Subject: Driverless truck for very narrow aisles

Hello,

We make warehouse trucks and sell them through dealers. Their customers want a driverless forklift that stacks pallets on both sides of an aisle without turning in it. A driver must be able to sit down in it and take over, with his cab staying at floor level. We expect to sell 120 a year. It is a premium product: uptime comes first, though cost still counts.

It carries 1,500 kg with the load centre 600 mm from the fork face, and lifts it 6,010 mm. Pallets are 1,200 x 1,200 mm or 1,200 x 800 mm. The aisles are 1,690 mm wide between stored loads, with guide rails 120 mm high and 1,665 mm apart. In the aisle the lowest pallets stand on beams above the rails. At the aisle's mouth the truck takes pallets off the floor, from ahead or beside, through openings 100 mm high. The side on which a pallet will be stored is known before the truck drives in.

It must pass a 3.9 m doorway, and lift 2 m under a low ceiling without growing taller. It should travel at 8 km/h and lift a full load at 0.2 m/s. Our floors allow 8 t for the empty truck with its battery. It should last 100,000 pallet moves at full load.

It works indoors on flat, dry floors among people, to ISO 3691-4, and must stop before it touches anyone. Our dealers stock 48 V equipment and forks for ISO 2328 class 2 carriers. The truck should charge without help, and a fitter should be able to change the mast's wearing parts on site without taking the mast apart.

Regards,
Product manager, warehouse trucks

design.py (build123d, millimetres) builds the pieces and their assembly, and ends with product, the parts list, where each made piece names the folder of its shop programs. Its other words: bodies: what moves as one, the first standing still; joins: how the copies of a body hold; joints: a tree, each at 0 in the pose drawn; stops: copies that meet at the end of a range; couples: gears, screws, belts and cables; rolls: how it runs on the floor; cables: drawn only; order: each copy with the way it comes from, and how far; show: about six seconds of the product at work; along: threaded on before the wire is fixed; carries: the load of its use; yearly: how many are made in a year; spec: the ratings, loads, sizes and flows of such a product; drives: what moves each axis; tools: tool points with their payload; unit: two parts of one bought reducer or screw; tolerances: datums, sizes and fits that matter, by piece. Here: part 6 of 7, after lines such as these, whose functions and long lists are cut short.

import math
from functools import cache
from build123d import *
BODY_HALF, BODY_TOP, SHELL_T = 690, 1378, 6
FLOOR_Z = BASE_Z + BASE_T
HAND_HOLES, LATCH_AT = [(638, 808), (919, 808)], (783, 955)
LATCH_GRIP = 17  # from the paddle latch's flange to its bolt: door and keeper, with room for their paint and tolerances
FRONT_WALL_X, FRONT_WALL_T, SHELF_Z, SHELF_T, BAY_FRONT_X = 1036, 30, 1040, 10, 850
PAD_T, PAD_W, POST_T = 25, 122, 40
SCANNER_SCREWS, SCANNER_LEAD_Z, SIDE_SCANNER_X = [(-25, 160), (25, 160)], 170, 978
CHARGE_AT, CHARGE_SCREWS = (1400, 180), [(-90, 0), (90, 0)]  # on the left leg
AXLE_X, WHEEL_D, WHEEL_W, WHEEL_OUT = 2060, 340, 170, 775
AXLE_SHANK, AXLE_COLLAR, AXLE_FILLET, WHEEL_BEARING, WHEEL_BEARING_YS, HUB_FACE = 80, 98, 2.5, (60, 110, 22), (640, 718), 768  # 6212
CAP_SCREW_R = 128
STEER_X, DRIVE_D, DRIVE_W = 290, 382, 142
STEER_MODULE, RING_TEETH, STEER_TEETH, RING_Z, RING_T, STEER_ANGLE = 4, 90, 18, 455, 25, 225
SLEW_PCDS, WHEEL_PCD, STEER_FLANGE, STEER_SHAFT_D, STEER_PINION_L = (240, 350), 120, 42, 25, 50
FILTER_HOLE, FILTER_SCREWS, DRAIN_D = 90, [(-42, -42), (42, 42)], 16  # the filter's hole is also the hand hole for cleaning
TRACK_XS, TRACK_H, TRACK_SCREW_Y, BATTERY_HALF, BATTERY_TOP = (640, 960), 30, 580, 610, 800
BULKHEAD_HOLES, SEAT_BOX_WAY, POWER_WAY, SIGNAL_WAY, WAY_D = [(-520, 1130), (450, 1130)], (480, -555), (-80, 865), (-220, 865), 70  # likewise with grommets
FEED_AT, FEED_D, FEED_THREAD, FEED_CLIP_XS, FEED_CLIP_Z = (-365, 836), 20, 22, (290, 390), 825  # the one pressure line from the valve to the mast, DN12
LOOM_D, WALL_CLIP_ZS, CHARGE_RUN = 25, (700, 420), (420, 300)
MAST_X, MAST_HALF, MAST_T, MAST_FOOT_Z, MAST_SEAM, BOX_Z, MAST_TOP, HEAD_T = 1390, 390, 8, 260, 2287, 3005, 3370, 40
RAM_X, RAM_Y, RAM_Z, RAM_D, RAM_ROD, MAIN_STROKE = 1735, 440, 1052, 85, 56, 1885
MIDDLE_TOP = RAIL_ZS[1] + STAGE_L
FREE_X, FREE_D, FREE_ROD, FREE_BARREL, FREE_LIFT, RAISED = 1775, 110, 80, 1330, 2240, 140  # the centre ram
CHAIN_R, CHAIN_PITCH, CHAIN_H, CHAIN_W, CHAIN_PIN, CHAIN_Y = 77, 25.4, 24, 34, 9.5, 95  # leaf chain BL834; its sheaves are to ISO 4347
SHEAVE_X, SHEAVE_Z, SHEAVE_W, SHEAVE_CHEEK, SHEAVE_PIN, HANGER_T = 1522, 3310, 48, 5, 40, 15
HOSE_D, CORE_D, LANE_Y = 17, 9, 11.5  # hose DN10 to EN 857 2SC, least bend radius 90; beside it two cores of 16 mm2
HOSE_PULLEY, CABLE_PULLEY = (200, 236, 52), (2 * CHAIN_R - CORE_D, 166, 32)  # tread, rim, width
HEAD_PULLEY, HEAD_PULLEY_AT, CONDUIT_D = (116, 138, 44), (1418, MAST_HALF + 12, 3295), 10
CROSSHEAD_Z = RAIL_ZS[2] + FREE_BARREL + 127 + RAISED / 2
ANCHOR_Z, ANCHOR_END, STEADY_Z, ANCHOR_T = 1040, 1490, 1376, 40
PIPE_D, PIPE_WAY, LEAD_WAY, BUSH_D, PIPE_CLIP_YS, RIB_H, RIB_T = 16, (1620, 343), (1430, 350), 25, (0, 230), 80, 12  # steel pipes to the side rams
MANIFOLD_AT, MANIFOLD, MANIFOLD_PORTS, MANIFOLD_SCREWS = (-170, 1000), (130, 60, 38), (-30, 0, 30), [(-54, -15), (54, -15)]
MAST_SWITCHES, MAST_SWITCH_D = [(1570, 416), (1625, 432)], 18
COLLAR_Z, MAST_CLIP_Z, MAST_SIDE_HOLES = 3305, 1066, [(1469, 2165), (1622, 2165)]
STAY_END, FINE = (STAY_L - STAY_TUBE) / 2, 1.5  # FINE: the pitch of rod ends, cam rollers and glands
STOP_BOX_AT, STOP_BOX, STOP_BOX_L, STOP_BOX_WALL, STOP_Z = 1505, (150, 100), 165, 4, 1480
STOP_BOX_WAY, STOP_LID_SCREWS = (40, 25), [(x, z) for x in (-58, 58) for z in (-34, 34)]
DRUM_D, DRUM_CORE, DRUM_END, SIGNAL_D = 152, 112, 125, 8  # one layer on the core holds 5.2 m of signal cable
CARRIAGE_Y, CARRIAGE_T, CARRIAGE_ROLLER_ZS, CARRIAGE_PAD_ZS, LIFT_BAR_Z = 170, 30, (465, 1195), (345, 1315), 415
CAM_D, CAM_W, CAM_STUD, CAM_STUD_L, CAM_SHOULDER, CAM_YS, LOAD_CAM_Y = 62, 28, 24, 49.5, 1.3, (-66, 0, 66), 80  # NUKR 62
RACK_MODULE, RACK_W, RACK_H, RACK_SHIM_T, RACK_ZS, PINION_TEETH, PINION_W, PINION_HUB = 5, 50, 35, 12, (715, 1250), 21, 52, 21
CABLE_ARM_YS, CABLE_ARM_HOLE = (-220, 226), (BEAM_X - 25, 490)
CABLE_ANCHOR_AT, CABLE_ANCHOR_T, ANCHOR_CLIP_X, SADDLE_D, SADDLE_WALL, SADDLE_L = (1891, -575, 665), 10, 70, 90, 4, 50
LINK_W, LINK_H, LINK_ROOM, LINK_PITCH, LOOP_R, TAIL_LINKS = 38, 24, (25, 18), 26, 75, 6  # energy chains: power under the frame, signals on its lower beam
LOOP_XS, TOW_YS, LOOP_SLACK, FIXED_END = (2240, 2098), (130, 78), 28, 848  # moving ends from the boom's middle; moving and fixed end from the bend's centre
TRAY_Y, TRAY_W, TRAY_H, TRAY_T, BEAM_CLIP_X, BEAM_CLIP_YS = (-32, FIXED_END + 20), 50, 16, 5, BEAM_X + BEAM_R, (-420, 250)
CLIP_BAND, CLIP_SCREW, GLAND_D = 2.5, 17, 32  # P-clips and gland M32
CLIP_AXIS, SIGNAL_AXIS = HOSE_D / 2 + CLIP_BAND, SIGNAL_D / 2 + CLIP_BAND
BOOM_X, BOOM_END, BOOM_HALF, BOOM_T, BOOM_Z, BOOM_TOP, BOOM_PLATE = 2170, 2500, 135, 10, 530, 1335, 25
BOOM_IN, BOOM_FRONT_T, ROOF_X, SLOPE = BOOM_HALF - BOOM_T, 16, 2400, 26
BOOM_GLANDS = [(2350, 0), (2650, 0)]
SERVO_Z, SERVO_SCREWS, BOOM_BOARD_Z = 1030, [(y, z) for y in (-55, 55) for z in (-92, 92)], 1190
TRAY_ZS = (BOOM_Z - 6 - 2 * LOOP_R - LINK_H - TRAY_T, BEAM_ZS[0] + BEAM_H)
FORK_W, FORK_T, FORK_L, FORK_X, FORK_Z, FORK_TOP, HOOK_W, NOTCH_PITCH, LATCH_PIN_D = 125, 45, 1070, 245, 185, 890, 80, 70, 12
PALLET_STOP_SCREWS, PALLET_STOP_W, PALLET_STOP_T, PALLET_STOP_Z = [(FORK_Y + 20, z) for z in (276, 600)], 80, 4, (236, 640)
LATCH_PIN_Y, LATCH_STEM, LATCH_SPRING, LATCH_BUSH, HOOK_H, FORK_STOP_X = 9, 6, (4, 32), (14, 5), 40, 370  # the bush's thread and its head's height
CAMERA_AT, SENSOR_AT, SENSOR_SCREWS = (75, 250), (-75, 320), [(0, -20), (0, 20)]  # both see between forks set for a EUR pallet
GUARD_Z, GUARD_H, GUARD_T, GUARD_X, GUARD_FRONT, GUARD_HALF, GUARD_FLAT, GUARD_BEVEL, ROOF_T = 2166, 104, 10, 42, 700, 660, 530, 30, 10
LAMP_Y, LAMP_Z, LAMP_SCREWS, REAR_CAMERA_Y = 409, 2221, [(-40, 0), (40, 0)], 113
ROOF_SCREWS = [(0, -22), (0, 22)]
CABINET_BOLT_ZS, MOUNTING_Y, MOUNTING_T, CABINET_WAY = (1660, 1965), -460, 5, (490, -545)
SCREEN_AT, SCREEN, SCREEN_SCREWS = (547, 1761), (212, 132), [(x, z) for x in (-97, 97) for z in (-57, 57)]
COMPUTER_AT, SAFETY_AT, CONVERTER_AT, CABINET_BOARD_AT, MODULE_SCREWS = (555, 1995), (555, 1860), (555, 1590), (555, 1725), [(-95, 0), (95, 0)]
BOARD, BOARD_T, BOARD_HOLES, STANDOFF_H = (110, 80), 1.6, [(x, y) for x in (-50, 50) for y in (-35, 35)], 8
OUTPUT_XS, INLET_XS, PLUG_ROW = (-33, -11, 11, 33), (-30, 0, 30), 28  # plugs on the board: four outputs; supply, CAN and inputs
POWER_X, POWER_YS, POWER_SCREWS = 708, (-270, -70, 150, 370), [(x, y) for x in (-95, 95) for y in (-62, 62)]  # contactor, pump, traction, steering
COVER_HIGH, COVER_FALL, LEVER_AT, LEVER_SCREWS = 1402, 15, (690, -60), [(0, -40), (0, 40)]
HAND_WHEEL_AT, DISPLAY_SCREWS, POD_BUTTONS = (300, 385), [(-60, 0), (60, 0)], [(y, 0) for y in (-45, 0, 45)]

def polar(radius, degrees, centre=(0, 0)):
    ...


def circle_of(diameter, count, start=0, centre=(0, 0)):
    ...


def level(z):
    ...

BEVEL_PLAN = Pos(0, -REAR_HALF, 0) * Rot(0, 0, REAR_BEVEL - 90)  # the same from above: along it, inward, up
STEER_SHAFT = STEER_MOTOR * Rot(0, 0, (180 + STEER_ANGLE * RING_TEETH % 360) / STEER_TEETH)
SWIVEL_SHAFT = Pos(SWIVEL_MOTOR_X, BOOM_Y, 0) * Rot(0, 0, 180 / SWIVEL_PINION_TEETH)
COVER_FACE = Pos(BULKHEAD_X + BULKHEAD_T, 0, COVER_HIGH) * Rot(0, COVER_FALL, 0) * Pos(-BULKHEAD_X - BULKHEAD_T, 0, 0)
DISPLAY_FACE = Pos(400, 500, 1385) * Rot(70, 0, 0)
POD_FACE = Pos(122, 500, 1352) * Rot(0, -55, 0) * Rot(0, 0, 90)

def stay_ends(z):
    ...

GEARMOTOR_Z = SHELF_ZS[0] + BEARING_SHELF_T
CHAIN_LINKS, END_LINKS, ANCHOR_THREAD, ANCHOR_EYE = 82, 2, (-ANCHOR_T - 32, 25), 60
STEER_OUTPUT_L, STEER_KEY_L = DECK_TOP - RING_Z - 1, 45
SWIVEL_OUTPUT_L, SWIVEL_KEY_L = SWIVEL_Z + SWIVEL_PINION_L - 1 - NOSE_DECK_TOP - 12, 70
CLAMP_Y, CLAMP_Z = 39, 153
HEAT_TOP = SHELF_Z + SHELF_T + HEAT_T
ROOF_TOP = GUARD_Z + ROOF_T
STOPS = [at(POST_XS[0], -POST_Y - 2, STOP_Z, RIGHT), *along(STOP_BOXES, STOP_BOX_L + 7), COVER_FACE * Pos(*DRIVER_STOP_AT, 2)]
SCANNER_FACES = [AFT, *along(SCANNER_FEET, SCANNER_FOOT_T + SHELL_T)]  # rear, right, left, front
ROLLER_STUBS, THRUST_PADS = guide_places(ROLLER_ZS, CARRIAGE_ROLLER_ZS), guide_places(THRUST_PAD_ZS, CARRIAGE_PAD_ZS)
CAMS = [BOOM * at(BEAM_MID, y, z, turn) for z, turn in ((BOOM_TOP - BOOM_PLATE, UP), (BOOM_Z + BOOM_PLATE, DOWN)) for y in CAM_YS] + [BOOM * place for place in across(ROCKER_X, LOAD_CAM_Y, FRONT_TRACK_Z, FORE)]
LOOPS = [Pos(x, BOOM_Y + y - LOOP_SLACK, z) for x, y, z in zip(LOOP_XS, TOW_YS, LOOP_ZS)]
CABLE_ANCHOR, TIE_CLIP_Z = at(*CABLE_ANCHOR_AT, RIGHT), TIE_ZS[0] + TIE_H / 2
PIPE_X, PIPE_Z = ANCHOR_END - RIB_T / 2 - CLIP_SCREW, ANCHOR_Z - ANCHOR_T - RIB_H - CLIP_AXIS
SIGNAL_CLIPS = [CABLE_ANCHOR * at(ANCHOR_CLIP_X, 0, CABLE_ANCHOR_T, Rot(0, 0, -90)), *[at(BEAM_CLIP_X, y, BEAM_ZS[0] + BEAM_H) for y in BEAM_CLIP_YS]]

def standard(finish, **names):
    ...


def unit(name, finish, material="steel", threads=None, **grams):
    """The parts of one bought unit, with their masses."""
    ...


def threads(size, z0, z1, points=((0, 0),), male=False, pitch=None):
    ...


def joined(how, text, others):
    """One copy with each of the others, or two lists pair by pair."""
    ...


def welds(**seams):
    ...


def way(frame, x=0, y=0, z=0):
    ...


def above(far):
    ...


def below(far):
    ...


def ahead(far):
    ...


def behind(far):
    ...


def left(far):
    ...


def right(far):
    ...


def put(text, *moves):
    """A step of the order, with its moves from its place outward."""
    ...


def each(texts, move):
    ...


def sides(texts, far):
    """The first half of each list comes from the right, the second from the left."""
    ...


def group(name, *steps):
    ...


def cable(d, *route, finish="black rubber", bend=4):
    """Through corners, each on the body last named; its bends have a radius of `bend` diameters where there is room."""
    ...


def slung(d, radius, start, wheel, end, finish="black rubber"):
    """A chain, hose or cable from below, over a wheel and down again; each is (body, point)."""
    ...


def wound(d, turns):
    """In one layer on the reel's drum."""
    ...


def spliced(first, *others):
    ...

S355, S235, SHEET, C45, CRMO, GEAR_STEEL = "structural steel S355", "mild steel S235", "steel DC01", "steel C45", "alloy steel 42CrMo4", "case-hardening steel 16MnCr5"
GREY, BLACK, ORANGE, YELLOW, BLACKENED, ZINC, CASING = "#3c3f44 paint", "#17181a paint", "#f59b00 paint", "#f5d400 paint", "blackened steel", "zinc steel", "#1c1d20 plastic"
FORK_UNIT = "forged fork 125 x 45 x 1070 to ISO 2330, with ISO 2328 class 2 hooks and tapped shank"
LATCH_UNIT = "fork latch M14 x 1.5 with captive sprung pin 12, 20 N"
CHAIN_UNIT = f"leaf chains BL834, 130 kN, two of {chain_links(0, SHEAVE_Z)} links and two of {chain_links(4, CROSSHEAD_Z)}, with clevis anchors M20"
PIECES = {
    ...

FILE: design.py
    # Bolts are of class 10.9 and go in with thread locker.
    **standard(BLACKENED, ISO4017_M8x16="Earthing bolt, Seat bolt", ISO4017_M8x20="Bumper bolt, Pinion bolt, Collar bolt", ISO4017_M10x25="Trunnion bolt", ISO4017_M12x25="Pin bolt", ISO4017_M12x35="Wheel bolt",
               ISO4017_M12x45="Cam lug bolt", ISO4017_M12x80="Lock bolt", ISO4017_M16x35="Axle bolt", ISO4017_M16x45="Guide bolt", ISO4017_M16x65="Ram bolt", ISO4017_M20x50="Ballast bolt, Pivot bolt",
               ISO4017_M20x55="Stay bolt", ISO4017_M20x60="Post bolt, Mast foot bolt", ISO4032_M4="Stop plate nut", ISO4032_M8="Weld nut", ISO4032_M20="Anchor nut", ISO4035_M20="Counter nut",
               ISO4762_M3x6="Board screw", ISO4762_M4x8="Wire screw", ISO4762_M4x20="Catch screw", ISO4762_M5x8="Module screw", ISO4762_M5x12="Scanner screw, Filler screw, Servo drive screw",
               ISO4762_M5x16="Steering sensor screw, Lamp screw", ISO4762_M6x10="Pedal screw", ISO4762_M6x12="Encoder screw", ISO4762_M6x16="Inverter screw", ISO4762_M8x16="Reel screw, Fork stop screw", ISO4762_M8x20="Heat plate screw, Charge screw",
               ISO4762_M8x25="Valve screw", ISO4762_M8x30="Gearmotor screw", ISO4762_M8x40="Scanner bolt", ISO4762_M10x20="Track screw", ISO4762_M10x25="Tank screw", ISO4762_M10x35="Traverse motor screw, Clamping screw, Rack screw",
               ISO4762_M4x25="Heel switch screw", ISO4762_M6x55="Lead clamp screw", ISO4762_M8x50="Manifold screw", ISO10642_M12x55="Pad screw", ISO2338_16x24="Track dowel",
               ISO4762_M10x30="End stop screw", ISO4762_M12x30="Swivel motor screw", ISO10642_M12x25="Track bolt", ISO4762_M12x50="Slewing ring screw", ISO4762_M12x100="Drive unit screw",
               ISO7380_M4x8="Screen screw, Beacon screw, Stop lid screw", ISO7380_M4x10="Display screw, Status light screw, Stop plate screw", ISO7380_M5x8="Cabinet door screw, Apron screw, Chain bracket screw", ISO7380_M5x10="Lever screw, Clip screw, Reel arm screw",
               ISO7380_M5x12="Wheel cap screw, Sensor screw, Tow arm screw", ISO7380_M5x20="Roof screw", ISO7380_M6x10="Seat box screw", ISO7380_M6x12="Top cover screw", ISO7380_M6x16="Panel screw", ISO7380_M8x16="Pallet stop screw",
               ISO7380_M8x20="Side bumper screw, Hanger screw, Trunnion pin screw", ISO7380_M8x50="Cabinet screw"),
    **standard(ZINC, ISO7380_M4x8="Latch screw", ISO7380_M6x12="Nose cover screw, Hatch screw", ISO7089_M6="Top cover washer",
               **{"ISO4035 M20x1.5": "Stay nut", "ISO4032 M24x1.5": "Cam nut", "TAPPING 4.8x22": "Dash screw"}),
    **unit("shoulder screw 10 x 10, M8, ISO 7379, 12.9", BLACKENED, threads={"Hinge_screw": threads(8, 0, -13, male=True)}, Hinge_screw=20),
    **unit("spacer ring 20 x 28 x 3", ZINC, Stay_washer=7),
    **unit("bronze thrust washer 10 x 20 x 1.5", "bronze", "bronze", Hinge_washer=3),
    **unit("hexagon standoff M3 x 8, male and female", "brass", "brass", {"Standoff": threads(3, 0, -4, male=True) + threads(3, STANDOFF_H, 1.5)}, Standoff=1.5),
    **unit("parallel key DIN 6885 A 8x7x45", "steel", Steering_key=19),
    **unit("parallel key DIN 6885 A 16x10x70", "steel", Swivel_key=84),
    **unit("parallel key DIN 6885 AB 16x10x70", "steel", Traverse_key=86),
    **unit("support washer DIN 988 S 55 x 68 x 3", "steel", Pinion_ring=29),
    **unit("parallel key DIN 6885 A 20x12, cut to length", "steel", Pivot_key=280),
    **unit("ball bearing 6212-2RS", "steel", Wheel_bearing_inner=330, Wheel_bearing_outer=450),
    **unit("spherical roller bearing 22211 with cover rings, greased", "steel", Shaft_bearing_inner=320, Shaft_bearing_outer=520),
    **unit("taper roller bearing 30214 with Nilos seal", "steel", Pivot_bearing_cone=850, Pivot_bearing_cup=400),
    **unit("leaf chain sheave 130 x 37 for BL834, hardened, with sealed roller bearing, 70 kN", "steel", Chain_sheave=3500, Sheave_bearing=1300),
    **unit("mast roller 60 x 149 x 34 with sealed roller bearing, 34 kN", "steel", Mast_roller=2500, Roller_bearing=1300),
    **unit("cam roller NUKR 62, sealed bearings", "steel", threads={"Cam_stud": threads(CAM_STUD, 24.5, CAM_STUD_L, male=True, pitch=FINE)}, Cam_roller=470, Cam_stud=350),
    **unit("flanged composite bush 35 x 39 x 26, flange 47", "tin-plated steel", "mild steel strip with sintered bronze and PTFE lining", Rocker_bush=53),
    **unit("hardened steel dowel pin 16 p6 x 40 with pulling thread and air flat", "steel", Rack_dowel=58),
    **unit("rubber grommet 56 x 70 x 4", "black rubber", "rubber EPDM", Cabinet_grommet=20),
    **unit("rubber grommet 18 x 26 x 6", "black rubber", "rubber EPDM", Arm_grommet=5),
    **unit("rubber grommet 7 x 14 x 4", "black rubber", "rubber EPDM", Box_grommet=2),
    **unit("rubber sleeve grommet 56 x 70 x 20", "black rubber", "rubber EPDM", Bulkhead_grommet=45),
    **unit("rubber sleeve grommet 56 x 70 x 30", "black rubber", "rubber EPDM", Wall_grommet=60),
    **unit("rubber sleeve grommet 16 x 25 x 40", "black rubber", "rubber NBR", Pipe_bush=18),
    **unit("rubber edge guard for 20 mm plate, cut to length", "black rubber", "rubber NBR", Bulkhead_edge_guard=32),
    **unit("rubber edge guard for 10 mm plate, cut to length", "black rubber", "rubber NBR", Shelf_edge_guard=40),
    **unit("energy chain 25 x 18, bend radius 75, 42 links of 26, with end brackets and strain relief", CASING, "PA6-GF30", Energy_chain=420, Chain_bracket=12),
    **unit("clamp block for 8 mm, DIN 3015, with spacer", "aluminium", "aluminium", Lead_clamp=150),
    **unit("rubber-lined clamp DIN 3016, 20 x 12, for M5", ZINC, Hose_clip=10),
    **unit("rubber-lined clamp DIN 3016, 25 x 12, for M5", ZINC, Loom_clip=12),
    **unit("cable gland M32 x 1.5 with multi-hole insert and strain relief", CASING, "PA6", {"Gland": threads(GLAND_D, 0, -10, male=True, pitch=FINE)}, Gland=32),
    **unit("P-clip 17 mm, band 12 wide, rubber-lined steel, M5", ZINC, Cable_clip=9),
    **unit("cushioned steel cable clamp for 8 mm, long foot, hole for M5", ZINC, Signal_clip=6),
    **unit("male rod end to ISO 12240-4 series K, M20 x 1.5, 42.5 kN", ZINC, threads={"Rod_end": threads(20, 31, 78, male=True, pitch=FINE)}, Rod_end=246, Rod_end_ball=94),
    **unit(CHAIN_UNIT, "steel", threads={"Chain_anchor": threads(20, *ANCHOR_THREAD, male=True)}, Leaf_chain=7100, Chain_end=250, Chain_anchor=600),
    **unit(FORK_UNIT, ORANGE, CRMO, {"Fork": threads(8, 0, 14, PALLET_STOP_SCREWS) + threads(8, FORK_W, FORK_W - 14, PALLET_STOP_SCREWS)}, Fork=69000),
    **unit(FORK_UNIT, YELLOW, threads={"Fork_hook": threads(LATCH_BUSH[0], HOOK_H, LATCH_SPRING[1] - 1, [(0, -LATCH_PIN_Y)], pitch=FINE)}, Fork_hook=980),
    **unit(LATCH_UNIT, YELLOW, threads={"Latch_bush": threads(LATCH_BUSH[0], HOOK_H, LATCH_SPRING[1], male=True, pitch=FINE)}, Latch_bush=16, Latch_pin=90),
    **unit(LATCH_UNIT, "steel", "spring steel", Latch_spring=3),
    **unit("single-acting hydraulic cylinder 56 x 1885, 210 bar, with seals and hose-burst valve", BLACK,
           threads={"Side_ram_barrel": threads(16, 0, 32), "Side_ram_rod": threads(16, MIDDLE_TOP - RAM_Z, MIDDLE_TOP - RAM_Z - 32)}, Side_ram_barrel=40000, Side_ram_rod=45000),
    **unit("single-acting hydraulic cylinder 80 x 1120 with crosshead, 210 bar, with seals and hose-burst valve", BLACK, threads={"Centre_ram_barrel": threads(16, 0, 32)}, Centre_ram_barrel=30000, Centre_ram_rod=50000),
    **unit("load wheel 340 x 170, polyurethane on cast iron, 5450 kg", BLACK, "cast iron", {"Load_wheel_hub": threads(5, HUB_FACE - WHEEL_OUT + WHEEL_W / 2, HUB_FACE - WHEEL_OUT + WHEEL_W / 2 - 12, circle_of(2 * CAP_SCREW_R, 5, 54))}, Load_wheel_hub=42000),
    **unit("load wheel 340 x 170, polyurethane on cast iron, 5450 kg", "#f5d400 plastic", "polyurethane", Load_wheel_tyre=5300),
    **unit("guide roller 120 x 50, polyurethane, with sealed ball bearings", CASING, Guide_roller=1500, Guide_roller_bearing=300),
    **unit("drive wheel 382 x 142, polyurethane on steel, 3800 kg", GREY, Drive_wheel=21000),
    **unit("drive wheel 382 x 142, polyurethane on steel, 3800 kg", "#f5d400 plastic", "polyurethane", Drive_tyre=6400),
    **unit("helical bevel wheel gearbox 21.4:1, 1800 N m, with taper roller bearings and lip seals", GREY,
           threads={"Gearbox_case": threads(12, RING_Z, RING_Z - 24, circle_of(SLEW_PCDS[0], 8, 22.5)), "Gearbox_output": threads(12, -DRIVE_W / 2, -91, circle_of(WHEEL_PCD, 7))},
           Gearbox_case=48000, Gearbox_output=7000, Gearbox_layshaft=6500, Gearbox_input=900),
    **unit("sealed slewing ring bearing 210 x 380 x 42 with centring spigot", "steel", threads={"Slewing_ring_outer": threads(12, 42, 2, circle_of(SLEW_PCDS[1], 8, 22.5))}, Slewing_ring_inner=10000, Slewing_ring_outer=13500),
    **unit("AC traction motor 48 V 6.5 kW 26 N m, with 24 V spring brake 60 N m and encoder", GREY, Traction_stator=33000, Traction_rotor=13000, Traction_brake=7000, Traction_encoder=300),
    **unit("planetary gear motor 48 V 0.6 kW 70:1, 125 N m, with brake and absolute encoder", BLACK, threads={"Steering_output": threads(8, -STEER_OUTPUT_L, 16 - STEER_OUTPUT_L)}, Steering_motor=9000, Steering_output=700),
    **unit("planetary gear motor 48 V 0.75 kW 512:1, 1000 N m, with brake and absolute encoder", BLACK, threads={"Swivel_output": threads(16, -SWIVEL_OUTPUT_L, 32 - SWIVEL_OUTPUT_L)}, Swivel_motor=19000, Swivel_output=2200),
    **unit("hollow-shaft bevel gear motor 48 V 1.5 kW 55:1, 265 N m, with clamping ring, brake and absolute encoder", BLACK,
           threads={"Traverse_output": [{"male": False, "d": 10, "pitch": 1.5, "from": [1, CLAMP_Y, CLAMP_Z], "to": [30, CLAMP_Y, CLAMP_Z]}]}, Traverse_motor=20000, Traverse_output=3400),
    **unit("hydraulic power unit: AC motor 48 V 15 kW with encoder, gear pump 25 cm3 210 bar, suction strainer and gasket", GREY, Pump_unit=68000),
    **unit("lift valve block 60 l/min with proportional lowering valve 24 V 1.2 A, check valve, relief valve 190 bar and load pressure sensor", "aluminium", "aluminium", Lift_valve=2600),
    **unit("hydraulic steel pipe 18 x 2, 280 bar, with 24 degree bulkhead ends M22 x 1.5", ZINC, threads={"Feed_pipe": threads(FEED_THREAD, 5, -32, male=True, pitch=FINE)}, Feed_pipe=600),
    **unit("bulkhead lock nut M22 x 1.5, ISO 8434-1", ZINC, threads={"Feed_pipe_nut": threads(FEED_THREAD, 0, 8, pitch=FINE)}, Feed_pipe_nut=25),
    **unit("hydraulic distributor block, one inlet and three outlets, 315 bar", ZINC, Manifold=2100),
    **unit("tank filler with breather, strainer and dipstick", CASING, "PA6", Filler=150),
    **unit("tank-top return filter 60 l/min, 10 micron, with bypass and gasket", "aluminium", "aluminium", Return_filter=900),
    **unit("magnetic drain plug M16 x 1.5 with bonded seal", ZINC, threads={"Drain_plug": threads(DRAIN_D, 0, -9, male=True, pitch=FINE)}, Drain_plug=35),
    **unit("battery roller track 1220 long", ZINC, Roller_track=5500),
    **unit("lithium iron phosphate battery 48 V 460 Ah, 600 A, in a weighted steel case, with protection, thermistors, key input, 640 A plug and charging plug", GREY, Battery=900000),
    **unit("charging contact plate 48 V 150 A, two poles, dead until docked", CASING, "PA6", Charge_contacts=1100),
    **unit("main contactor panel 48 V 600 A, 24 V coil, with minus bar, 630 A main fuse and branch fuses of 355, 250, 100, 50 and 20 A", CASING, Main_contactor=3200),
    **unit("AC inverter 48 V 450 A with CAN, safe torque off, and outputs for a brake or valve", CASING, "aluminium", Inverter=4000),
    **unit("steering servo drive 48 V 70 A with CAN and safe torque off", CASING, "aluminium", Steering_drive=2200),
    **unit("two-axis servo drive 48 V 2 x 80 A with CAN and safe torque off", "aluminium", "aluminium", Servo_drive=1800),
    **unit("fanless navigation computer 24 V 45 W", "aluminium", "aluminium", Navigation_computer=1600),
    **unit("safety controller 24 V 12 W, two channels", "#f5d400 plastic", "PC", Safety_controller=700),
    **unit("DC converter 48 V to 24 V 25 A with fuses", "aluminium", "aluminium", Converter=1400),
    **unit("touch screen 7 inch 24 V 8 W with six keys", CASING, "PC", {"Touch_screen": threads(4, 0, 7, SCREEN_SCREWS)}, Touch_screen=650),
    **unit("driver display 24 V 3 W", CASING, "PC", {"Driver_display": threads(4, 0, 8, DISPLAY_SCREWS)}, Driver_display=200),
    **unit("emergency stop button 22 mm, IEC 60947", CASING, "PA6", {"Stop_button_body": threads(22, 0, -13, male=True, pitch=1)}, Stop_button_body=15),
    **unit("emergency stop button 22 mm, IEC 60947", "#d0201a plastic", "PA6", Stop_button_head=25),
    **unit("contact block 2 NC 24 V 6 A with fixing collar", CASING, "PA6", {"Stop_contacts": threads(22, -2, -14, pitch=1)}, Stop_contacts=35),
    **unit("push button 22 mm 24 V 3 A, IEC 60947", "chrome", "brass", {"Push_button": threads(22, 0, -14, male=True, pitch=1)}, Push_button=40),
    **unit("key switch 22 mm 24 V 3 A, off, manual and automatic, IEC 60947", "chrome", "brass", {"Key_switch": threads(22, 0, -14, male=True, pitch=1)}, Key_switch=60),
    **unit("inductive safety switch M18 x 1, 24 V, with lock nut", "chrome", "brass", {"Mast_switch": threads(MAST_SWITCH_D, 0, -HEAD_T - 10, male=True, pitch=1)}, Mast_switch=70),
    **unit("WLAN aerial 2.4 and 5 GHz", "#8c9096 plastic", "PC", Aerial=90),
    **unit("fixing nut M22 x 1", "chrome", "brass", {"Button_nut": threads(22, 0, 5, pitch=1)}, Button_nut=10),
    **unit("flush screw latch M6", "chrome", "zinc", {"Cabinet_latch": threads(6, 2 - POST_T, -POST_T - 10, male=True)}, Cabinet_latch=150),
    **unit(f"paddle latch with lock, grip {LATCH_GRIP}", "chrome", "stainless steel 304", Paddle_latch=450),
    **unit("magnetic catch 80 N", ZINC, Door_catch=120),
    **unit("safety laser scanner 24 V 6 W, PL d, protective field 5.5 m", CASING, "aluminium", {"Safety_scanner": threads(5, 0, 10, [(x, 0) for x, _ in SCANNER_SCREWS])}, Safety_scanner=650),
    **unit("navigation laser scanner 24 V 10 W", CASING, "aluminium", {"Navigation_laser": threads(5, 0, 12, ROOF_SCREWS)}, Navigation_laser=1300),
    **unit("LED rear lamp 24 V 5 W", "#55585c plastic", "PC", {"Guard_lamp": threads(5, 0, 10, LAMP_SCREWS)}, Guard_lamp=170),
    **unit("LED spot lamp 24 V 10 W on a stalk", CASING, "aluminium", {"Spot_lamp": threads(5, 0, 12, ROOF_SCREWS)}, Spot_lamp=550),
    **unit("LED status strip 24 V 3 W", CASING, "PC", Status_light=30),
    **unit("LED beacon 24 V 4 W", "#55585c plastic", "PC", Beacon=110),
    **unit("depth camera 24 V 4 W", CASING, "aluminium", Rear_camera=220),
    **unit("pallet camera 24 V 10 W with CAN", CASING, "aluminium", {"Pallet_camera": threads(5, 0, 10, SENSOR_SCREWS)}, Pallet_camera=900),
    **unit("pallet presence sensor 24 V 1 W", "#8c9096 plastic", "PC", {"Pallet_sensor": threads(5, 0, 10, SENSOR_SCREWS)}, Pallet_sensor=180),
    **unit("roller plunger limit switch 24 V 3 A", "aluminium", "aluminium", Heel_switch=220),
    **unit("rear-view mirror on a stalk", CASING, "ABS", {"Mirror": threads(5, 0, 12, ROOF_SCREWS)}, Mirror=550),
    **unit("camera monitor 24 V 10 W", "#45484d plastic", "ABS", {"Monitor": threads(5, 0, 12, ROOF_SCREWS)}, Monitor=1300),

    **unit("twin warning sounder 24 V 12 W", "#6b6438 plastic", "ABS", {"Horn": threads(5, 0, 12, ROOF_SCREWS)}, Horn=600),
    **unit("draw-wire encoder 24 V 2 W, 8 m", "aluminium", "aluminium", Height_encoder=1300),
    **unit("spring cable reel for 5.2 m, with slip rings for 24 V 5 A, CAN and two stop channels", CASING, Reel_base=2200, Reel_drum=3500),
    **unit("earthing chain with tag", ZINC, Earthing_chain=45),
    **unit("electronic pedal 24 V", CASING, "PA6", Pedal=550),
    **unit("fingertip lever unit 24 V, four levers", CASING, "PA6", {"Lever_unit": threads(5, 0, 10, LEVER_SCREWS)}, Lever_unit=450),
    **unit("steering sensor 24 V with friction brake and hand wheel", CASING, "PA6", {"Steering_sensor": threads(5, 0, 12, ROOF_SCREWS)}, Steering_sensor=500, Hand_wheel=350),
    **unit("suspension seat with seat switch", BLACK, Seat_frame=14000),
    **unit("suspension seat with seat switch", "#34363a plastic", "PVC", Seat_cushion=3000, Seat_back=5000),
}

JOINS = [
    *welds(Base_plate="Bulkhead, Front wall, Mast bed, Wheel arm-1..2, Right leg, Left leg, Bay wall, Deck web, Riser, Panel post-1..2, Skid-1..2, Right shell, Left shell, Guide pad-1..2",
           Bulkhead="Battery shelf, Bay wall, Deck web, Drive deck, Footwell floor, Liner, Dash shelf, Right shell, Left shell, Rear battery guide, Cable duct", Front_wall="Front battery guide, Cable duct, Battery shelf, Wheel arm-1..2, Right shell, Left shell",
           Battery_shelf="Bay front, Latch keeper-1..2", Drive_deck="Bay wall, Deck web", Bay_wall="Riser, Step, Footwell floor", Riser="Step, Footwell floor", Liner="Dash shelf, Footwell floor, Step",
           Mast_bed="Wheel arm-1..2", Axle_tube="Wheel arm-1..2", Right_leg="Wheel arm-1, Leg cap-1, Leg cap-3", Left_leg="Wheel arm-2, Leg cap-2, Leg cap-4",
           Right_shell="Post pad-1, Guide pad-1, Hinge lug-1..2, Panel post-1", Left_shell="Post pad-2, Guide pad-2, Panel post-2, Step, Footwell floor",
           Rear_door="Hinge arm-1..2", Service_panel="Scanner hood", Bumper_plate="Bumper rail", Tank_floor="Tank wall-1..2", Tank_lid="Tank wall-1..2", Tank_wall="Tank wall-2", Seat_box="Seat apron, Weld nut-1..4",
           Guard_roof="Guard ring, Guard front, Right post, Left post, Sensor bridge, Laser visor", Guard_ring="Guard front, Stay lug-1..2, Right post, Left post", Left_post="Grab handle",
           Cabinet_shell="Cabinet lid-1..2, Cabinet jamb, Cabinet sill", Cabinet_strap="Cabinet lid-1..2", Mounting_plate="Cabinet lid-1..2",
           Mast_back="Lower mast side-1..2, Upper mast side-1..2, Top box, Mast foot, Anchor beam, Mast frame-1..2", Anchor_beam="Lower mast side-1..2, Anchor rib, Outer rail-1..2", Anchor_rib="Lower mast side-1..2", Top_box="Rail flange-1, Rail flange-4, Stay boss-1..2, Pulley stub, Ram collar-1..2",
           Outer_head="Top box, Rail flange-1, Rail flange-4, Outer rail-1..2", Reel_arm="Reel standoff-1..2, Reel hood", Cable_anchor="Cable saddle-1..2",
           Middle_head="Stage rail-1..2, Sheave hanger-1..4", Inner_foot="Stage rail-3..4, Inner panel-1", Ram_steady="Inner tie-2", Lift_bar="Carriage plate-1..2",
           Boom_foot="Boom side-1..2, Boom front, Boom gusset-1..2, Nose side-1..2", Boom_cap="Boom side-1..2, Hose guard", Boom_roof="Boom side-1..2", Boom_front="Boom side-1..2, Bearing shelf-1..2, Nose side-1..2, Nose deck",
           Nose_deck="Nose side-1..2", Pivot_housing="Pivot cheek-1..2, Pivot web-1..2", Nose_cover="Nose lid", Carrier_plate="Lower lug, Upper lug, Carrier lip-1..2",
           Upper_lug="Lug hub", Cable_tray="Cable arm-1..2"),
    *joined("weld", "Guide plate-1..4, Stay lug-1..2, Nose side-1..2, Wheel arm-1..2", "Guide arm-1..4, Lug boss-1..2, Pivot cheek-1..2, Wheel guard-1..2"),
    *joined("weld", "Scanner plate-1..3, Scanner plate-1..3", "Scanner foot-1..3, Scanner hood-2..4"),
    *joined("weld", "Stage brace-1..3, Stage brace-1..3, Inner panel-1..5, Inner panel-2..5", "Yoke-1..3, Yoke-2..4, Inner tie-1..5, Inner tie-1..4"),
    *joined("weld", "Yoke-4", "Sheave hanger-1..4"),
    *joined("weld", "Rail flange-1, Rail flange-4, Rail flange-1, Rail flange-4, Rail flange-1..2", "Lower mast side-1..2, Upper mast side-1..2, Reel standoff-1..2"),
    *joined("weld", "Ram post-1..2, Ram post-1..2", "Trunnion block-1..2, Ram bracket-1..2"),
    *[join for k in (1, 2) for join in [
        *joined("weld", f"Outer rail-{k}", f"Rail flange-{2 * k - 1}..{2 * k}, Trunnion block-{k}, Ram bracket-{k}, Ram collar-{k}"),
        *joined("weld", f"Mast frame-{k}", "Lower mast side-1..2, Outer rail-1..2"),
        *joined("weld", f"Stay tube-{k}", f"Stay plug-{2 * k - 1}..{2 * k}"),
        *joined("weld", f"Stop box-{k}", f"Lower mast side-{k}, Stop box lid-{k}"),
        *joined("weld", f"Stage rail-{k}", f"Yoke-1..4, Stage brace-1..3, Roller stub-{2 * k - 1}..{2 * k}"),
        *joined("weld", f"Stage rail-{k + 2}", f"Inner tie-1..5, Inner panel-1..5, Roller stub-{2 * k + 3}..{2 * k + 4}"),
        *joined("weld", f"Carriage plate-{k}", f"Traverse beam-1..2, Spine half-1..2, Frame gusset-{k}, Frame gusset-{k + 2}, Roller stub-{2 * k + 7}..{2 * k + 8}"),
        *joined("weld", f"Traverse beam-{k}", f"Frame upright-1..2, Spine half-1, Frame gusset-{2 * k - 1}..{2 * k}, Beam rib-{2 * k - 1}..{2 * k}"),
        *joined("weld", f"Frame upright-{k}", f"Frame gusset-{k}, Frame gusset-{k + 2}"),
        *joined("weld", f"Boom side-{k}", f"Bearing shelf-1..2, Boom gusset-{k}, Stop dog"),
        *joined("weld", f"Pivot cheek-{k}", "Pivot web-1..2"),
        *joined("press", f"Load wheel hub-{k}", f"Wheel bearing outer-{2 * k - 1}..{2 * k}")]],
    *joined("weld", "Traverse beam", "Cable arm-1..2, Cable anchor, Cable tray-2"),
    *joined("weld", "Mast frame-2", "Upper mast side-1..2"),
    *joined("weld", "Spine half-1", "Spine half-2"),
    *joined("press", "Traverse beam-2", "Track dowel-1..7"),
    *joined("press", "Traverse beam-1", "Track dowel-8..21"),
    *joined("press", "Traverse beam-1", "Rack dowel-1..2"),
    *joined("press", "Traverse beam-2", "Rack dowel-3..4"),
    *joined("press", "Cam lug", "Rocker bush"),
    *joined("press", "Bearing shelf-1..2", "Shaft bearing outer-1..2"),
    *joined("press", "Pivot housing", "Pivot bearing cup-1..2"),
    *joined("press", "Roller stub-1..12", "Roller bearing-1..12"),
    *joined("snap", "Cabinet grommet-1..2, Arm grommet, Box grommet-1..2", "Cabinet lid-1..2, Cable arm-2, Stop box-1..2"),
    *[[soft, wall, how] for plate, names in (("Bulkhead", "Bulkhead edge guard-1..2, Bulkhead grommet-1..2"), ("Front wall", "Wall grommet-1..2"), ("Battery shelf", "Shelf edge guard"),
                                             ("Seat box", "Cabinet grommet-3"), ("Anchor beam", "Pipe bush-1..4")) for wall, soft, how in joined("snap", plate, names)],
    *joined("clamp", "Traverse output", "Traverse shaft"),
    *joined("rests", "Battery", "Roller track-1..2"),
]


def stop_steps(k):
    out, back = way(STOPS[k - 1], z=100), way(STOPS[k - 1], z=-50)
    return [*group(f"stop {k}", put(f"Stop plate-{k}"), put(f"Stop button body-{k}, Stop button head-{k}", out), put(f"Stop contacts-{k}", back)), *each(f"@stop {k}; Stop plate screw-{2 * k - 1}..{2 * k}", out)]


def scanner_steps(k):
    out, back = way(SCANNER_FACES[k], z=200), way(SCANNER_FACES[k], z=-40)
    return [*group(f"scanner {k}", put(f"Scanner plate-{k}"), put(f"Scanner foot-{k}", back), each(f"Scanner hood-{k + 1}; Safety scanner-{k + 1}", out), put(f"Scanner screw-{2 * k + 1}..{2 * k + 2}", back)),
            *each(f"@scanner {k}; Scanner bolt-{2 * k - 1}..{2 * k}", out)]


def roller_steps(first):
    """The four stubs, rollers and pads of a stage."""
    rollers = [step for k in range(first, first + 4) for step in put(f"Roller bearing-{k}, Mast roller-{k}", way(ROLLER_STUBS[k - 1], z=100))]
    return [*sides(f"Roller stub-{first}..{first + 3}", 100), *rollers, *sides(f"Pad shim-{first}..{first + 3}; Thrust pad-{first}..{first + 3}", 100), *sides(f"Pad screw-{2 * first - 1}..{2 * first + 6}", -70)]


def door_step(k, s):
    """The battery door leans out on its tabs, and is lifted off."""
    return [{**put(f"Battery door-{k}", above(130), left(200 * s))[0], "turn": {"at": [LATCH_AT[0], s * BODY_HALF, FLOOR_Z], "axis": [-s, 0, 0], "angle": 3}}]


CHASSIS = [
    *put("Base plate"), *put("Skid-1..2", below(100)),
    *each("Bulkhead, Front wall, Mast bed; Wheel arm-1..2, Rear battery guide, Front battery guide; Cable duct, Axle tube, Right leg, Left leg; Bay wall, Deck web; Drive deck, Riser, Guide pad-1..2, Panel post-1..2; Step, Ballast-1..2", above(1200)),
    *put("Leg cap-1..2", ahead(400)), *sides("Leg cap-3..4; Wheel guard-1..2", 200), *put("Ballast bolt-1..4", ahead(100), above(1100)),
    *each("Footwell floor; Liner; Dash shelf, Battery shelf; Bay front", above(1000)), *sides("Latch keeper-1..2", 100),
    *group("right shell", put("Right shell"), put("Post pad-1, Hinge lug-1..2", left(500))), *group("left shell", put("Left shell"), put("Post pad-2", right(500))),
    *sides("@right shell, @left shell", 600),
    *put("Bulkhead edge guard-1..2", behind(60)), *put("Shelf edge guard", above(60)), *put("Bulkhead grommet-1..2, Wall grommet-1..2", ahead(60)), *put("Feed pipe", ahead(600)), *put("Feed pipe nut", behind(60)),
    *each("Cable clip-8..9, Loom clip-1..3; Clip screw-8..9, Clip screw-13..15", ahead(60)), *each("Hose clip-1..2; Clip screw-16..17", left(60))]
WHEELS = [
    *sides("Stub axle-1..2", 300), *[step for k, s in ((2, 1), (3, -1)) for name in ("Pivot washer", "Pivot bolt") for step in put(f"{name}-{k}", left(60 * s), above(300))],
    *[step for k, s in ((1, -1), (2, 1)) for step in group(
        f"load wheel {k}", put(f"Load wheel hub-{k}, Load wheel tyre-{k}"), put(f"Wheel bearing inner-{2 * k - 1}, Wheel bearing outer-{2 * k - 1}", right(100 * s)),
        each(f"Bearing spacer-{k}; Wheel bearing inner-{2 * k}, Wheel bearing outer-{2 * k}", left(150 * s)))],
    *sides("@load wheel 1, @load wheel 2; Axle washer-3..4; Axle bolt-3..4; Wheel cap-1..2; Wheel cap screw-1..10", 200),
    *[step for k, s in enumerate((-1, -1, 1, 1), 1) for step in group(
        f"guide {k}", put(f"Guide plate-{k}"), put(f"Guide arm-{k}", left(200 * s)), each(f"Guide roller-{k}, Guide roller bearing-{k}; Guide pin-{k}", below(150)), each(f"Pin washer-{k}; Pin bolt-{k}", above(80)))],
    *sides("@guide 1, @guide 2, @guide 3, @guide 4; Guide bolt-1..8", 200)]
DRIVE_UNIT = group(
    "drive unit", put("Gearbox case, Gearbox output, Gearbox layshaft, Gearbox input"), each("Drive wheel, Drive tyre; Wheel bolt-1..7", left(300)),
    each("Ring gear; Slewing ring inner, Slewing ring outer; Traction stator, Traction rotor, Traction brake, Traction encoder; Drive unit screw-1..8", above(500)))
MOTOR_BAY = [
    *DRIVE_UNIT, *put("@drive unit", below(900)), *put("Slewing ring screw-1..8", above(900)),
    *group("steering motor", put("Steering motor, Steering output"), put("Steering key", way(STEER_SHAFT, 100))), *each("@steering motor; Gearmotor screw-1..4", above(1000)),
    *[step for name in ("Steering pinion", "Pinion washer", "Pinion bolt") for step in put(name, below(200), left(15), behind(300))],
    *group("power unit", put("Tank floor"), each("Tank wall-1; Tank wall-2; Tank lid; Pump unit; Lift valve, Filler, Return filter; Tank screw-5..8, Valve screw-1..4, Filler screw-1..2", above(600)),
           put("Drain plug", below(30))),
    *each("@power unit; Tank screw-1..4", above(1300)),
    *group("rear door", put("Rear door"), put("Hinge arm-1..2", ahead(200))), *put("Door catch", behind(100)), *put("Catch screw-1..2", right(30), behind(100)),
    *put("Hinge washer-1..2", above(40), way(BEVEL_PLAN, y=90), above(1000)),
    *put("@rear door", way(BEVEL_PLAN, -70), behind(300)), *put("Hinge screw-1..2", above(40), way(BEVEL_PLAN, y=90), above(1000)),
    *group("service panel", put("Service panel"), each("Scanner hood; Safety scanner", behind(150)), put("Scanner screw-1..2", ahead(40))), *each("@service panel; Panel screw-1..4", behind(100)),
    *each("Heat plate; Heat plate screw-1..4, Main contactor, Inverter-1..2, Steering drive; Inverter screw-1..16; Cover end; Top cover washer-5..6; Top cover screw-5..6", above(400)),
    *group("seat box", put("Seat box"), each("Seat apron; Apron screw-1..2", behind(100)), put("Weld nut-1..4", below(30)), put("Cabinet grommet-3", above(30))), *each("@seat box; Seat box screw-1..5", above(850)),
    *put("Pedal-1..2", above(20), right(300), above(850)), *put("Pedal screw-1..4", above(80))]
CABINET = group(
    "cabinet", put("Cabinet lid-1"), each("Cabinet strap, Cabinet jamb, Mounting plate; Cabinet shell; Cabinet lid-2", above(800)), put("Cabinet sill", right(50)),
    each("Navigation computer, Safety controller, Converter, Standoff-1..4; Module screw-1..6, IO board-1; Board screw-1..4", right(250)),
    put("Cabinet grommet-1", below(30)), put("Cabinet grommet-2", above(30)))
GUARD = group(
    "guard", put("Guard roof"), each("Guard ring; Guard front, Sensor bridge", above(200)), put("Right post, Left post, Laser visor", below(100)), put("Grab handle", right(100)), sides("Stay lug-1..2; Lug boss-1..2", 80),
    put("Guard lamp-1..2, Rear camera", behind(50)), put("Lamp screw-1..4", ahead(25), above(100)), put("Beacon screw-1..2", behind(100)), each("Beacon, Aerial, Spot lamp-1..2; Beacon screw-3..6", above(250)),
    put("Navigation laser, Mirror, Monitor, Horn, Roof screw-9..12", below(1100)), put("Roof screw-1..8", above(250)), each("Rear camera-2; Beacon screw-7..8", below(1100)),
    CABINET, put("@cabinet", left(300)), each("Cabinet screw-1..2, Status light; Status light screw-1..2", right(80)),
    stop_steps(1),
    group("cabinet door", put("Cabinet door"), put("Touch screen, Push button-4..6, Key switch", right(60)), put("Screen screw-1..4, Button nut-4..7", left(60))),
    each("@cabinet door; Cabinet latch-1..2, Cabinet door screw-1..2", right(100)))
CAB = [
    *GUARD, *put("@guard", above(500)), *put("Post bolt-1..4", left(400), behind(500)), *put("Post bolt-5..8", right(400), behind(500)),
    *group("dash", put("Dash"), put("Driver display", way(DISPLAY_FACE, z=50)), put("Display screw-1..2", way(DISPLAY_FACE, z=-20), below(250))),
    *group("switch pod", put("Switch pod"), put("Push button-1..3", way(POD_FACE, z=60)), put("Button nut-1..3", way(POD_FACE, z=-32), below(200))),
    *[step for names in ("@dash", "@switch pod", "Steering sensor, Hand wheel") for step in put(names, above(30), right(350), behind(650))],
    *put("Dash screw-1..4, Steering sensor screw-1..2", below(100), right(350), behind(650)),
    *put("Seat frame, Seat cushion, Seat back", behind(600)), *put("Seat bolt-1..4", above(400), left(200), behind(650)),
    *group("top cover", put("Top cover"), put("Lever unit", way(COVER_FACE, z=100)), stop_steps(4), put("Lever screw-1..2, Stop plate nut-1..2", way(COVER_FACE, z=-250))),
    *put("@top cover", above(300), left(1400)), *each("Top cover washer-1..4; Top cover screw-1..4", above(300))]
ANCHOR_STEPS = [group(f"anchor {k}", put(f"Chain anchor-{k}, " + (f"Leaf chain-{k}" if k < 3 else f"Chain end-{k - 2}")), put(f"Counter nut-{k}", below(100))) for k in range(1, 9)]
OUTER_MAST = group(
    "outer mast", put("Mast back"), put("Mast foot", behind(100)), each("Anchor beam, Mast frame-1..2; Anchor rib; Lower mast side-1..2, Upper mast side-1..2; Rail flange-1, Rail flange-4; Outer rail-1..2; Rail flange-2..3", ahead(500)),
    each("Top box; Outer head", above(500)), sides("Trunnion block-1..2; Ram post-1..2; Ram bracket-1..2; Ram collar-1..2; Stay boss-1..2", 200),
    sides("Stop box-1..2; Stop box lid-1..2", 250), each("Reel standoff-1..2; Reel arm; Reel hood", right(250)), each("Pulley stub; Head pulley; Pin washer-9; Pin bolt-9", left(150)),
    each("Reel base, Reel drum; Lead clamp-1..2; Reel screw-1..2, Reel arm screw-1..3, Lead clamp screw-1..2", right(250)), put("Box grommet-1..2", below(30)), sides("Stop lid screw-1..8", 50), stop_steps(2), stop_steps(3),
    put("Mast switch-1..2", above(100)), each("Cable clip-4..5; Clip screw-4..5", ahead(600)), each("Cable clip-1..2; Clip screw-1..2", below(60)),
    put("Pipe bush-1..4", above(60)), each("Manifold; Manifold screw-1..2", behind(100)),
    *ANCHOR_STEPS[:2], put("@anchor 1, @anchor 2", above(2500)), put("Anchor nut-1..2", below(120), ahead(500)),
    put("Side ram barrel-1, Side ram rod-1", above(2500)), put("Side ram barrel-2, Side ram rod-2", above(2500)), put("Ram bolt-1..2", below(100), ahead(200)), sides("Collar bolt-1..2", 50))
CARRIAGE = group(
    "carriage", put("Carriage plate-1"), each("Lift bar, Spine half-1; Spine half-2; Carriage plate-2", left(100)), put("Traverse beam-1..2", ahead(200)), put("Frame upright-1..2", behind(50), below(900)),
    put("Frame gusset-1..4", behind(400)), put("Cable arm-1..2", behind(10), below(900)),
    put("Cable tray-1..2", ahead(100)), put("Cable anchor", behind(100)), put("Cable saddle-1..2, Beam rib-1, Beam rib-3", right(200)), put("Beam rib-2, Beam rib-4", left(200)), roller_steps(9),
    each("Track-1; Track bolt-1..14; Track dowel-1..7", above(100)), put("Track-2", below(5), right(1600)), each("Track bolt-15..28; Track dowel-8..14", below(60)), each("Track-3; Track bolt-29..42; Track dowel-15..21", ahead(100)),
    each("Arm grommet, Signal clip-1; Clip screw-10", right(30)), each("Signal clip-2..3, Chain bracket-1..2; Clip screw-11..12, Chain bracket screw-1..4", above(50)), each("Cable clip-3; Clip screw-3", behind(200)),
    *ANCHOR_STEPS[6:], put("@anchor 7, @anchor 8", above(1000)), put("Anchor nut-7..8, Wire screw-1..2", below(150)))
CENTRE_RAM = group(
    "centre ram", put("Centre ram barrel, Centre ram rod"), put("Cable pulley", above(200)), put("Crosshead pin", left(300)),
    sides("Chain sheave-3, Sheave bearing-3, Chain sheave-4, Sheave bearing-4; Pin washer-7..8; Pin bolt-7..8", 100))
INNER_STAGE = group(
    "inner stage", put("Inner foot"), put("Stage rail-3..4", above(100)), each("Inner tie-1..5; Inner panel-1..5", behind(300)), put("Ram steady", ahead(300)), roller_steps(5),
    each("Cable clip-6..7; Clip screw-6..7", behind(100)), *ANCHOR_STEPS[2:6], put("@anchor 3, @anchor 4", above(100), behind(200)), put("@anchor 5, @anchor 6", above(100), ahead(300)),
    put("Anchor nut-5..6", below(60), ahead(300)), CARRIAGE, put("@carriage", above(3200)), CENTRE_RAM, put("@centre ram", above(3400)), put("Anchor nut-3..4, Ram bolt-5", below(100)))
MIDDLE_STAGE = group(
    "middle stage", put("Middle head"), put("Stage rail-1..2, Sheave hanger-1..4", below(100)), each("Yoke-1..4; Stage brace-1..3", behind(200)), roller_steps(1),
    each("Chain sheave-1, Sheave bearing-1; Chain sheave-2, Sheave bearing-2; Hose pulley; Pulley spacer-1..2", behind(250)),
    put("Main sheave pin", left(700)), sides("Pin washer-5..6; Pin bolt-5..6", 300), INNER_STAGE, put("@inner stage", below(3400)))
STAYS = [step for k in (1, 2) for step in group(
    f"stay {k}", put(f"Stay tube-{k}"), *[each(f"Stay plug-{n}; Stay nut-{n}; Rod end-{n}, Rod end ball-{n}", way(stay_ends(0)[n - 1], z=-150)) for n in (2 * k - 1, 2 * k)])]
MAST = [
    *each("Height encoder-1..2; Encoder screw-1..4", above(200)), *scanner_steps(3),
    *OUTER_MAST, *put("@outer mast", above(400)), *put("Trunnion shim-1..2", above(200)), *sides("Trunnion pin-1..2; Trunnion cap-1..2; Trunnion pin screw-1..2; Trunnion bolt-1..4", 300), *put("Foot shim", behind(100)), *put("Mast foot bolt-1..4", above(100)),
    *STAYS, *sides("Stay washer-1..4; @stay 1, @stay 2; Stay bolt-1..4", 400), *MIDDLE_STAGE, *each("@middle stage; Ram bolt-3..4", above(3500))]
ROCKER = group(
    "rocker", put("Cam lug"), put("Rocker bush", ahead(50)), put("Rocker pin", behind(100)), each("Rocker; Cam nut-9", ahead(80)),
    each("Cam stud-7, Cam roller-7; Cam stud-8, Cam roller-8", behind(80)), put("Cam nut-7..8", ahead(50)))
BOOM_STEPS = group(
    "boom", put("Boom foot"), each("Boom front, Boom gusset-1..2; Nose side-1..2; Pivot cheek-1..2; Nose deck", above(900)), each("Pivot web-1..2; Pivot housing", ahead(200)), sides("Boom side-1..2", 100),
    put("Bearing shelf-1..2", behind(400)), put("Stop dog", behind(300)), each("Boom cap; Boom roof, Hose guard", above(200)),
    each("Gland-1..2, Chain bracket-3; Chain bracket screw-5..6", below(50)),
    put("Shaft bearing inner-1, Shaft bearing outer-1", below(300)),
    put("Traverse motor, Traverse output", above(10), behind(500)), put("Traverse motor screw-1..2", above(60), behind(200)), each("Traverse shaft; Shaft bearing inner-2, Shaft bearing outer-2; Pinion ring-2", above(850)),
    put("Pinion ring-1", below(250)), each("Traverse key-1..2; Traverse pinion-1; Axle washer-1; Axle bolt-1", below(250)),
    each("Traverse key-3..4; Traverse pinion-2; Axle washer-2; Axle bolt-2", above(250)), put("Clamping screw", behind(200)),
    ROCKER, put("@rocker", above(BOOM_PLATE + 3), behind(250)), put("Cam lug bolt-1..2", below(80)),
    *[put(f"Cam stud-{k}, Cam roller-{k}", way(place, z=-60), behind(150)) for k, place in enumerate(CAMS[:6], 1)], put("Cam nut-1..3", above(150)), put("Cam nut-4..6", below(80)),
    each("Tow arm; Tow arm screw-1..2", left(100)), each("Chain bracket-4; Chain bracket screw-7..8", above(50)),
    each("Servo drive, Standoff-5..8; Servo drive screw-1..4, IO board-2; Board screw-5..8", ahead(600)), sides("Hatch-1..2; Hatch screw-1..6", 50),
    group("swivel motor", put("Swivel motor, Swivel output"), put("Swivel key", way(SWIVEL_SHAFT, 80))), each("@swivel motor; Swivel motor screw-1..4; Swivel pinion; Axle washer-5; Axle bolt-5", above(900)),
    put("Pivot bearing cup-1, Pivot bearing cone-1", below(60)), put("Pivot spacer", above(320), ahead(150)), put("Pivot bearing cup-2, Pivot bearing cone-2", above(40), ahead(150)))
CARRIER = group(
    "fork carrier", put("Carrier plate"), put("Lower lug, Upper lug", right(200)), put("Lug hub", above(60)), put("Carrier lip-1..2", left(50)),
    put("Sensor hanger", below(350)), put("Hanger screw-1..2", right(200)))
FORKS = [
    *put("Pallet camera, Pallet sensor", right(20), below(250)), *put("Sensor screw-1..4", left(100)), *each("Heel switch; Heel switch screw-1..2", right(100)),
    *[step for k in (1, 2) for step in group(f"fork {k}", put(f"Fork-{k}, Fork hook-{2 * k - 1}..{2 * k}"),
                                             each(f"Pallet stop-{k}; Pallet stop screw-{2 * k - 1}..{2 * k}", ahead(100 * k - 150)))],
    *each("@fork 1; @fork 2", ahead(800)), *each("Latch bush-1, Latch pin-1, Latch spring-1; Latch bush-2, Latch pin-2, Latch spring-2; Fork stop screw-1..2", above(80))]
HEAD = [
    *BOOM_STEPS, *put("@boom", right(400)), *sides("End stop-1..2", 100), *put("End stop screw-1..4", below(60)), *put("Energy chain-1..2", right(300)),
    *put("Rack-1..2", behind(RACK_SHIM_T - 0.5), left(1600)), *put("Rack shim-1..2", left(1600)),
    *each("Rack screw-1..16; Rack dowel-1..4", behind(150)), *CARRIER, *put("@fork carrier", left(1600)), *put("Pivot shim", ahead(200)), *put("Pivot shaft", below(520)), *each("Swivel gear; Pivot key; Pivot washer; Pivot bolt", above(600)),
    *group("nose cover", put("Nose cover"), put("Nose lid", above(100))), *put("@nose cover", above(600)), *sides("Nose cover screw-1..4", 200), *FORKS]
FINISH = [
    *put("Roller track-1..2", right(1400)), *put("Track screw-1..4", above(50), right(1400)), *put("Battery lock-2", left(200)), *put("Battery", right(1400)), *put("Battery lock-1", right(200)), *put("Lock bolt-1..2", above(100), right(200)), *put("Lock bolt-3..4", above(100), left(200)),
    *sides("Side bumper-1..2; Side bumper screw-1..8", 150), *scanner_steps(1), *scanner_steps(2), *each("Charge contacts; Charge screw-1..2", left(150)),
    *door_step(1, -1), *door_step(2, 1), *put("Paddle latch-1", below(12), right(60)), *put("Paddle latch-2", below(12), left(60)), *sides("Latch screw-1..8", 150),
    *group("bumper", put("Bumper plate"), put("Bumper rail", behind(450))), *each("@bumper, Earthing chain-1..2; Bumper bolt-1..6, Earthing bolt-1..2", below(80))]

LIFT_AXIS, CROSS_AXIS = (0, 0, 1), (0, 1, 0)
FREE_STROKE = (-RAISED / 2, (FREE_LIFT - RAISED) / 2)


def stud(k, n, z=None):
    """Stud n (minus, plus, U, V, W) of power unit k, or a point over it."""
    return POWER_X - 60, POWER_YS[k] + 24 * (n - 2), z or HEAT_TOP + (64 if k == 3 else 89)


def signal_plug(k, z=None, y=0):
    return POWER_X + 50, POWER_YS[k] + y, z or HEAT_TOP + (62 if k == 3 else 87)


def panel_stud(x, y, z=None):
    """A terminal of the contactor (x < 0), the fuses or the minus bar, or a point over it."""
    return POWER_X + x, POWER_YS[0] + y, z or HEAT_TOP + (89 if x < 0 else 45)


def socket(place, x, z, deep):
    """From a module's face out to the cabinet's cable room."""
    return [(place[0] + x, MOUNTING_Y - MOUNTING_T - deep, place[1] + z), (place[0] + x, CABLE_ROOM, place[1] + z)]


def output(k):
    return socket(CABINET_BOARD_AT, OUTPUT_XS[k], -PLUG_ROW, STANDOFF_H + BOARD_T)


def inlet(k):
    return socket(CABINET_BOARD_AT, INLET_XS[k] + 2.5 * (k > 0), PLUG_ROW, STANDOFF_H + BOARD_T)


def safety(x):
    return socket(SAFETY_AT, x, -20, 90)


def computer(x):
    return socket(COMPUTER_AT, x, -30, 70)


def to_roof(x, y):
    return [*TO_ROOF, (x, y, ROOF_TOP + 22)]


def under_roof(x, y):
    return [*TO_ROOF[:2], (x, y, GUARD_Z - 25)]


def through_wall(hole, lane, rise=0):
    """Along the duct and through a grommet of the front wall."""
    return [(x, hole[0] + lane, hole[1] + rise) for x in (FRONT_WALL_X - 70, FRONT_WALL_X + FRONT_WALL_T + 55)]


def to_front(lane, rise=0):
    """From the cabinet, over the battery and through the front wall."""
    return [*TO_BATTERY_ROOM, *through_wall(SIGNAL_WAY, lane, rise)]


def down_wall(lane):
    """On through the clips on the front wall."""
    x, y = FRONT_WALL_X + FRONT_WALL_T + CLIP_AXIS, SIGNAL_WAY[0] + lane
    return [*to_front(lane, -16), (x, y, WALL_CLIP_ZS[0] + 50), (x, y, WALL_CLIP_ZS[1] - 50), (1130, y, 280)]


def into_mast(lane):
    return [*to_front(lane), (1300, lane - 235, 760), (LEAD_WAY[0], lane - 235, 760)]


def to_axle(lane, z):
    return [*down_wall(lane), (1200, -500, 270), (1420, -500, 270), (1480, -500, z)]


def charge_lead(s, finish):
    """From the contact plate, through the clips on the front wall and along the duct, to the battery's plug."""
    o, x = 6 * s, FRONT_WALL_X + FRONT_WALL_T + LOOM_D / 2 + CLIP_BAND
    y, z = POWER_WAY[0] + o, CHARGE_RUN[1] + o
    return cable(12, (CHARGE_AT[0] + 2 * o, BODY_HALF + 18, CHARGE_AT[1] + 50), (CHARGE_AT[0] + 2 * o, BODY_HALF + 18, z), (x, 520, z), (x, y, z), (x, y, WALL_CLIP_ZS[0] + 40), (x + 45, y, WALL_CLIP_ZS[0] + 80),
                 *reversed(through_wall(POWER_WAY, o, -8)), (915 - o, -300, 920), (915 - o, -505, 920), (915 - o, -505, BATTERY_TOP + 45), finish=finish)


def outlet(k, z=MANIFOLD_AT[1] - MANIFOLD[1] / 2):
    """Port k under the manifold, or a point below it."""
    return MAST_X - MANIFOLD[2] / 2, MANIFOLD_AT[0] + MANIFOLD_PORTS[k], z


def ram_pipe(s, k):
    """From the manifold, under the anchor rib and up through its bush, to a side ram."""
    x, y, port = PIPE_WAY[0], s * PIPE_WAY[1], RAM_Z + 58
    return cable(PIPE_D, outlet(k), outlet(k, PIPE_Z), (PIPE_X, outlet(k)[1], PIPE_Z), (PIPE_X, y, PIPE_Z), (x, y, PIPE_Z), (x, y, port), (x, s * RAM_Y, port), (RAM_X - RAM_D / 2, s * RAM_Y, port), finish=CHAIN, bend=3)


def in_chain(k, d, lane=0):
    """Through energy chain k, from its fixed end round the bend to the boom."""
    point = lambda y, z: [round(v, 2) for v in (LOOPS[k] * Pos(lane, y, z)).position]
    body = f"energy chain {k + 1}"
    bend = [[body, point(LOOP_R * u, LOOP_R * v), [0, round(v, 4), round(-u, 4)]] for u, v in [polar(1, angle) for angle in range(270, 89, -45)]]
    return {"d": d, "through": [["carriage", point(FIXED_END, -LOOP_R), [0, -1, 0]], *bend, ["boom", point(LOOP_SLACK, LOOP_R), [0, 1, 0]]]}


def ends_of(run):
    return [tuple(run["through"][k][1]) for k in (0, -1)]


def scanner_lead(k):
    """The last corner of a scanner's lead, and its plug."""
    return [tuple((SCANNER_FACES[k] * Pos(0, SCANNER_LEAD_Z, z)).position) for z in (-17, 0)]


def to_stop_box(s):
    x, y = STOP_BOX_AT - s * STOP_BOX_WAY[0], s * (MAST_HALF + STOP_BOX_WAY[1])
    return [*into_mast(-18), *[(LEAD_WAY[0], s * LEAD_WAY[1], z) for z in (760, 1150)], (1570, s * 362, 1300), (1570, y, 1300), (x, y, 1380), (x, y, STOP_Z),
            (STOP_BOX_AT, s * 470, STOP_Z), (STOP_BOX_AT, s * (MAST_HALF + STOP_BOX_L - 40), STOP_Z)]

def to_mast_switch(x, y, plug):
    """Up the mast's left side in a conduit, over the head pulley, and through a drip loop to the switch."""
    radius, (middle, _, z) = (HEAD_PULLEY[0] + CONDUIT_D) / 2, HEAD_PULLEY_AT
    foot, drop = (middle - radius, y, 1100), (middle + radius, y, z - 30)
    return spliced(cable(CONDUIT_D, *safety(plug), *to_front(plug / 2 - 15, 13), (1250, 0, 940), (middle - radius, y, 940), foot), slung(CONDUIT_D, radius, ("chassis", foot), ("chassis", (middle, y, z)), ("chassis", drop)),
                   cable(CONDUIT_D, drop, (middle + radius, y, z - 90), (x, y, z - 90), (x, y, MAST_TOP - 10)))


def over_mast(d, y):
    """From the clip on the outer mast, over the hose pulley, to the clip on the inner stage."""
    return slung(d, (HOSE_PULLEY[0] + d) / 2, ("chassis", (RISER_XS[0], y, MAST_CLIP_Z)), ("middle stage", (SHEAVE_X, y, SHEAVE_Z)), ("inner stage", (RISER_XS[1], y, TIE_CLIP_Z)))


def head_core(s, terminal, finish):
    """One pole of the head's supply: reeved beside the chains, then through the energy chain under the traverse frame to the servo drive."""
    o = s * CORE_D / 2
    y, rear, front, arm, gland, chain = LANE_Y + o, FREE_X - CHAIN_R, FREE_X + CHAIN_R, CABLE_ARM_HOLE[0] - o, BOOM_GLANDS[0][0] - o, in_chain(0, CORE_D, o)
    steady, clip, (tray, boom) = (rear, o, STEADY_Z + ANCHOR_T), (front, o, LIFT_BAR_Z + ANCHOR_T), ends_of(chain)
    turn, tow = tray[1] + 80 - o, TOW_YS[0] + 42 - o
    return spliced(
        cable(CORE_D, panel_stud(terminal, 60), panel_stud(terminal, 60, 1215), (775 + o, -460, 1215), (775 + o, -460, 890), *through_wall(POWER_WAY, o, 12), (1300, y, 870),
              (RISER_XS[0], y, 870), (RISER_XS[0], y, MAST_CLIP_Z), finish=finish),
        over_mast(CORE_D, y),
        cable(CORE_D, "inner stage", (RISER_XS[1], y, TIE_CLIP_Z), (RISER_XS[1], y, 450), (rear, o, 450), steady),
        slung(CORE_D, CHAIN_R, ("inner stage", steady), ("crosshead", (FREE_X, o, CROSSHEAD_Z)), ("carriage", clip)),
        cable(CORE_D, "carriage", clip, (front, o, 385), (arm, o, 385), (arm, o, CABLE_ARM_HOLE[1]), (arm, turn, CABLE_ARM_HOLE[1]), (tray[0], turn, tray[2]), tray), chain,
        cable(CORE_D, "boom", boom, *boom_way((boom[0], tow, boom[2]), (gland, tow, 450), (gland, 0, 450), (gland, 0, 715 + o), (2630 - o, 0, 715 + o), (2630 - o, 0, SERVO_Z + o), (BOOM_END + 70, 0, SERVO_Z + o))))


def head_signals():
    """From the reel round a saddle to its clip, then along the lower beam and through the energy chain on it to the servo drive."""
    drum, chain = wound(SIGNAL_D, 10), in_chain(1, SIGNAL_D)
    anchor, (tray, boom) = tuple((SIGNAL_CLIPS[0] * level(SIGNAL_AXIS)).position), ends_of(chain)
    (_, y, z), low, high, fall = anchor, TRAY_ZS[1] + SIGNAL_AXIS, boom[2], CABLE_ANCHOR_AT[0] - (SADDLE_D + SIGNAL_D) / 2 - 1
    turn, wall, shelf = tray[1] + 55, BOOM_IN - SIGNAL_AXIS, GEARMOTOR_Z + SIGNAL_AXIS
    return spliced(
        drum, cable(SIGNAL_D, "reel drum", drum["through"][-1][1], "carriage", (fall, y, z), anchor, bend=6.2),
        cable(SIGNAL_D, "carriage", anchor, (2010, y, z), (2010, y, low + 20), (BEAM_CLIP_X, y + 90, low), (BEAM_CLIP_X, turn, low), (tray[0], turn, tray[2]), tray), chain,
        cable(SIGNAL_D, "boom", boom, *boom_way((boom[0], wall, high), (2440, wall, high), (2440, wall, shelf), (2440, 30, shelf), (2650, 30, shelf), (2650, 30, 1060), (BOOM_END + 70, 30, 1060))))
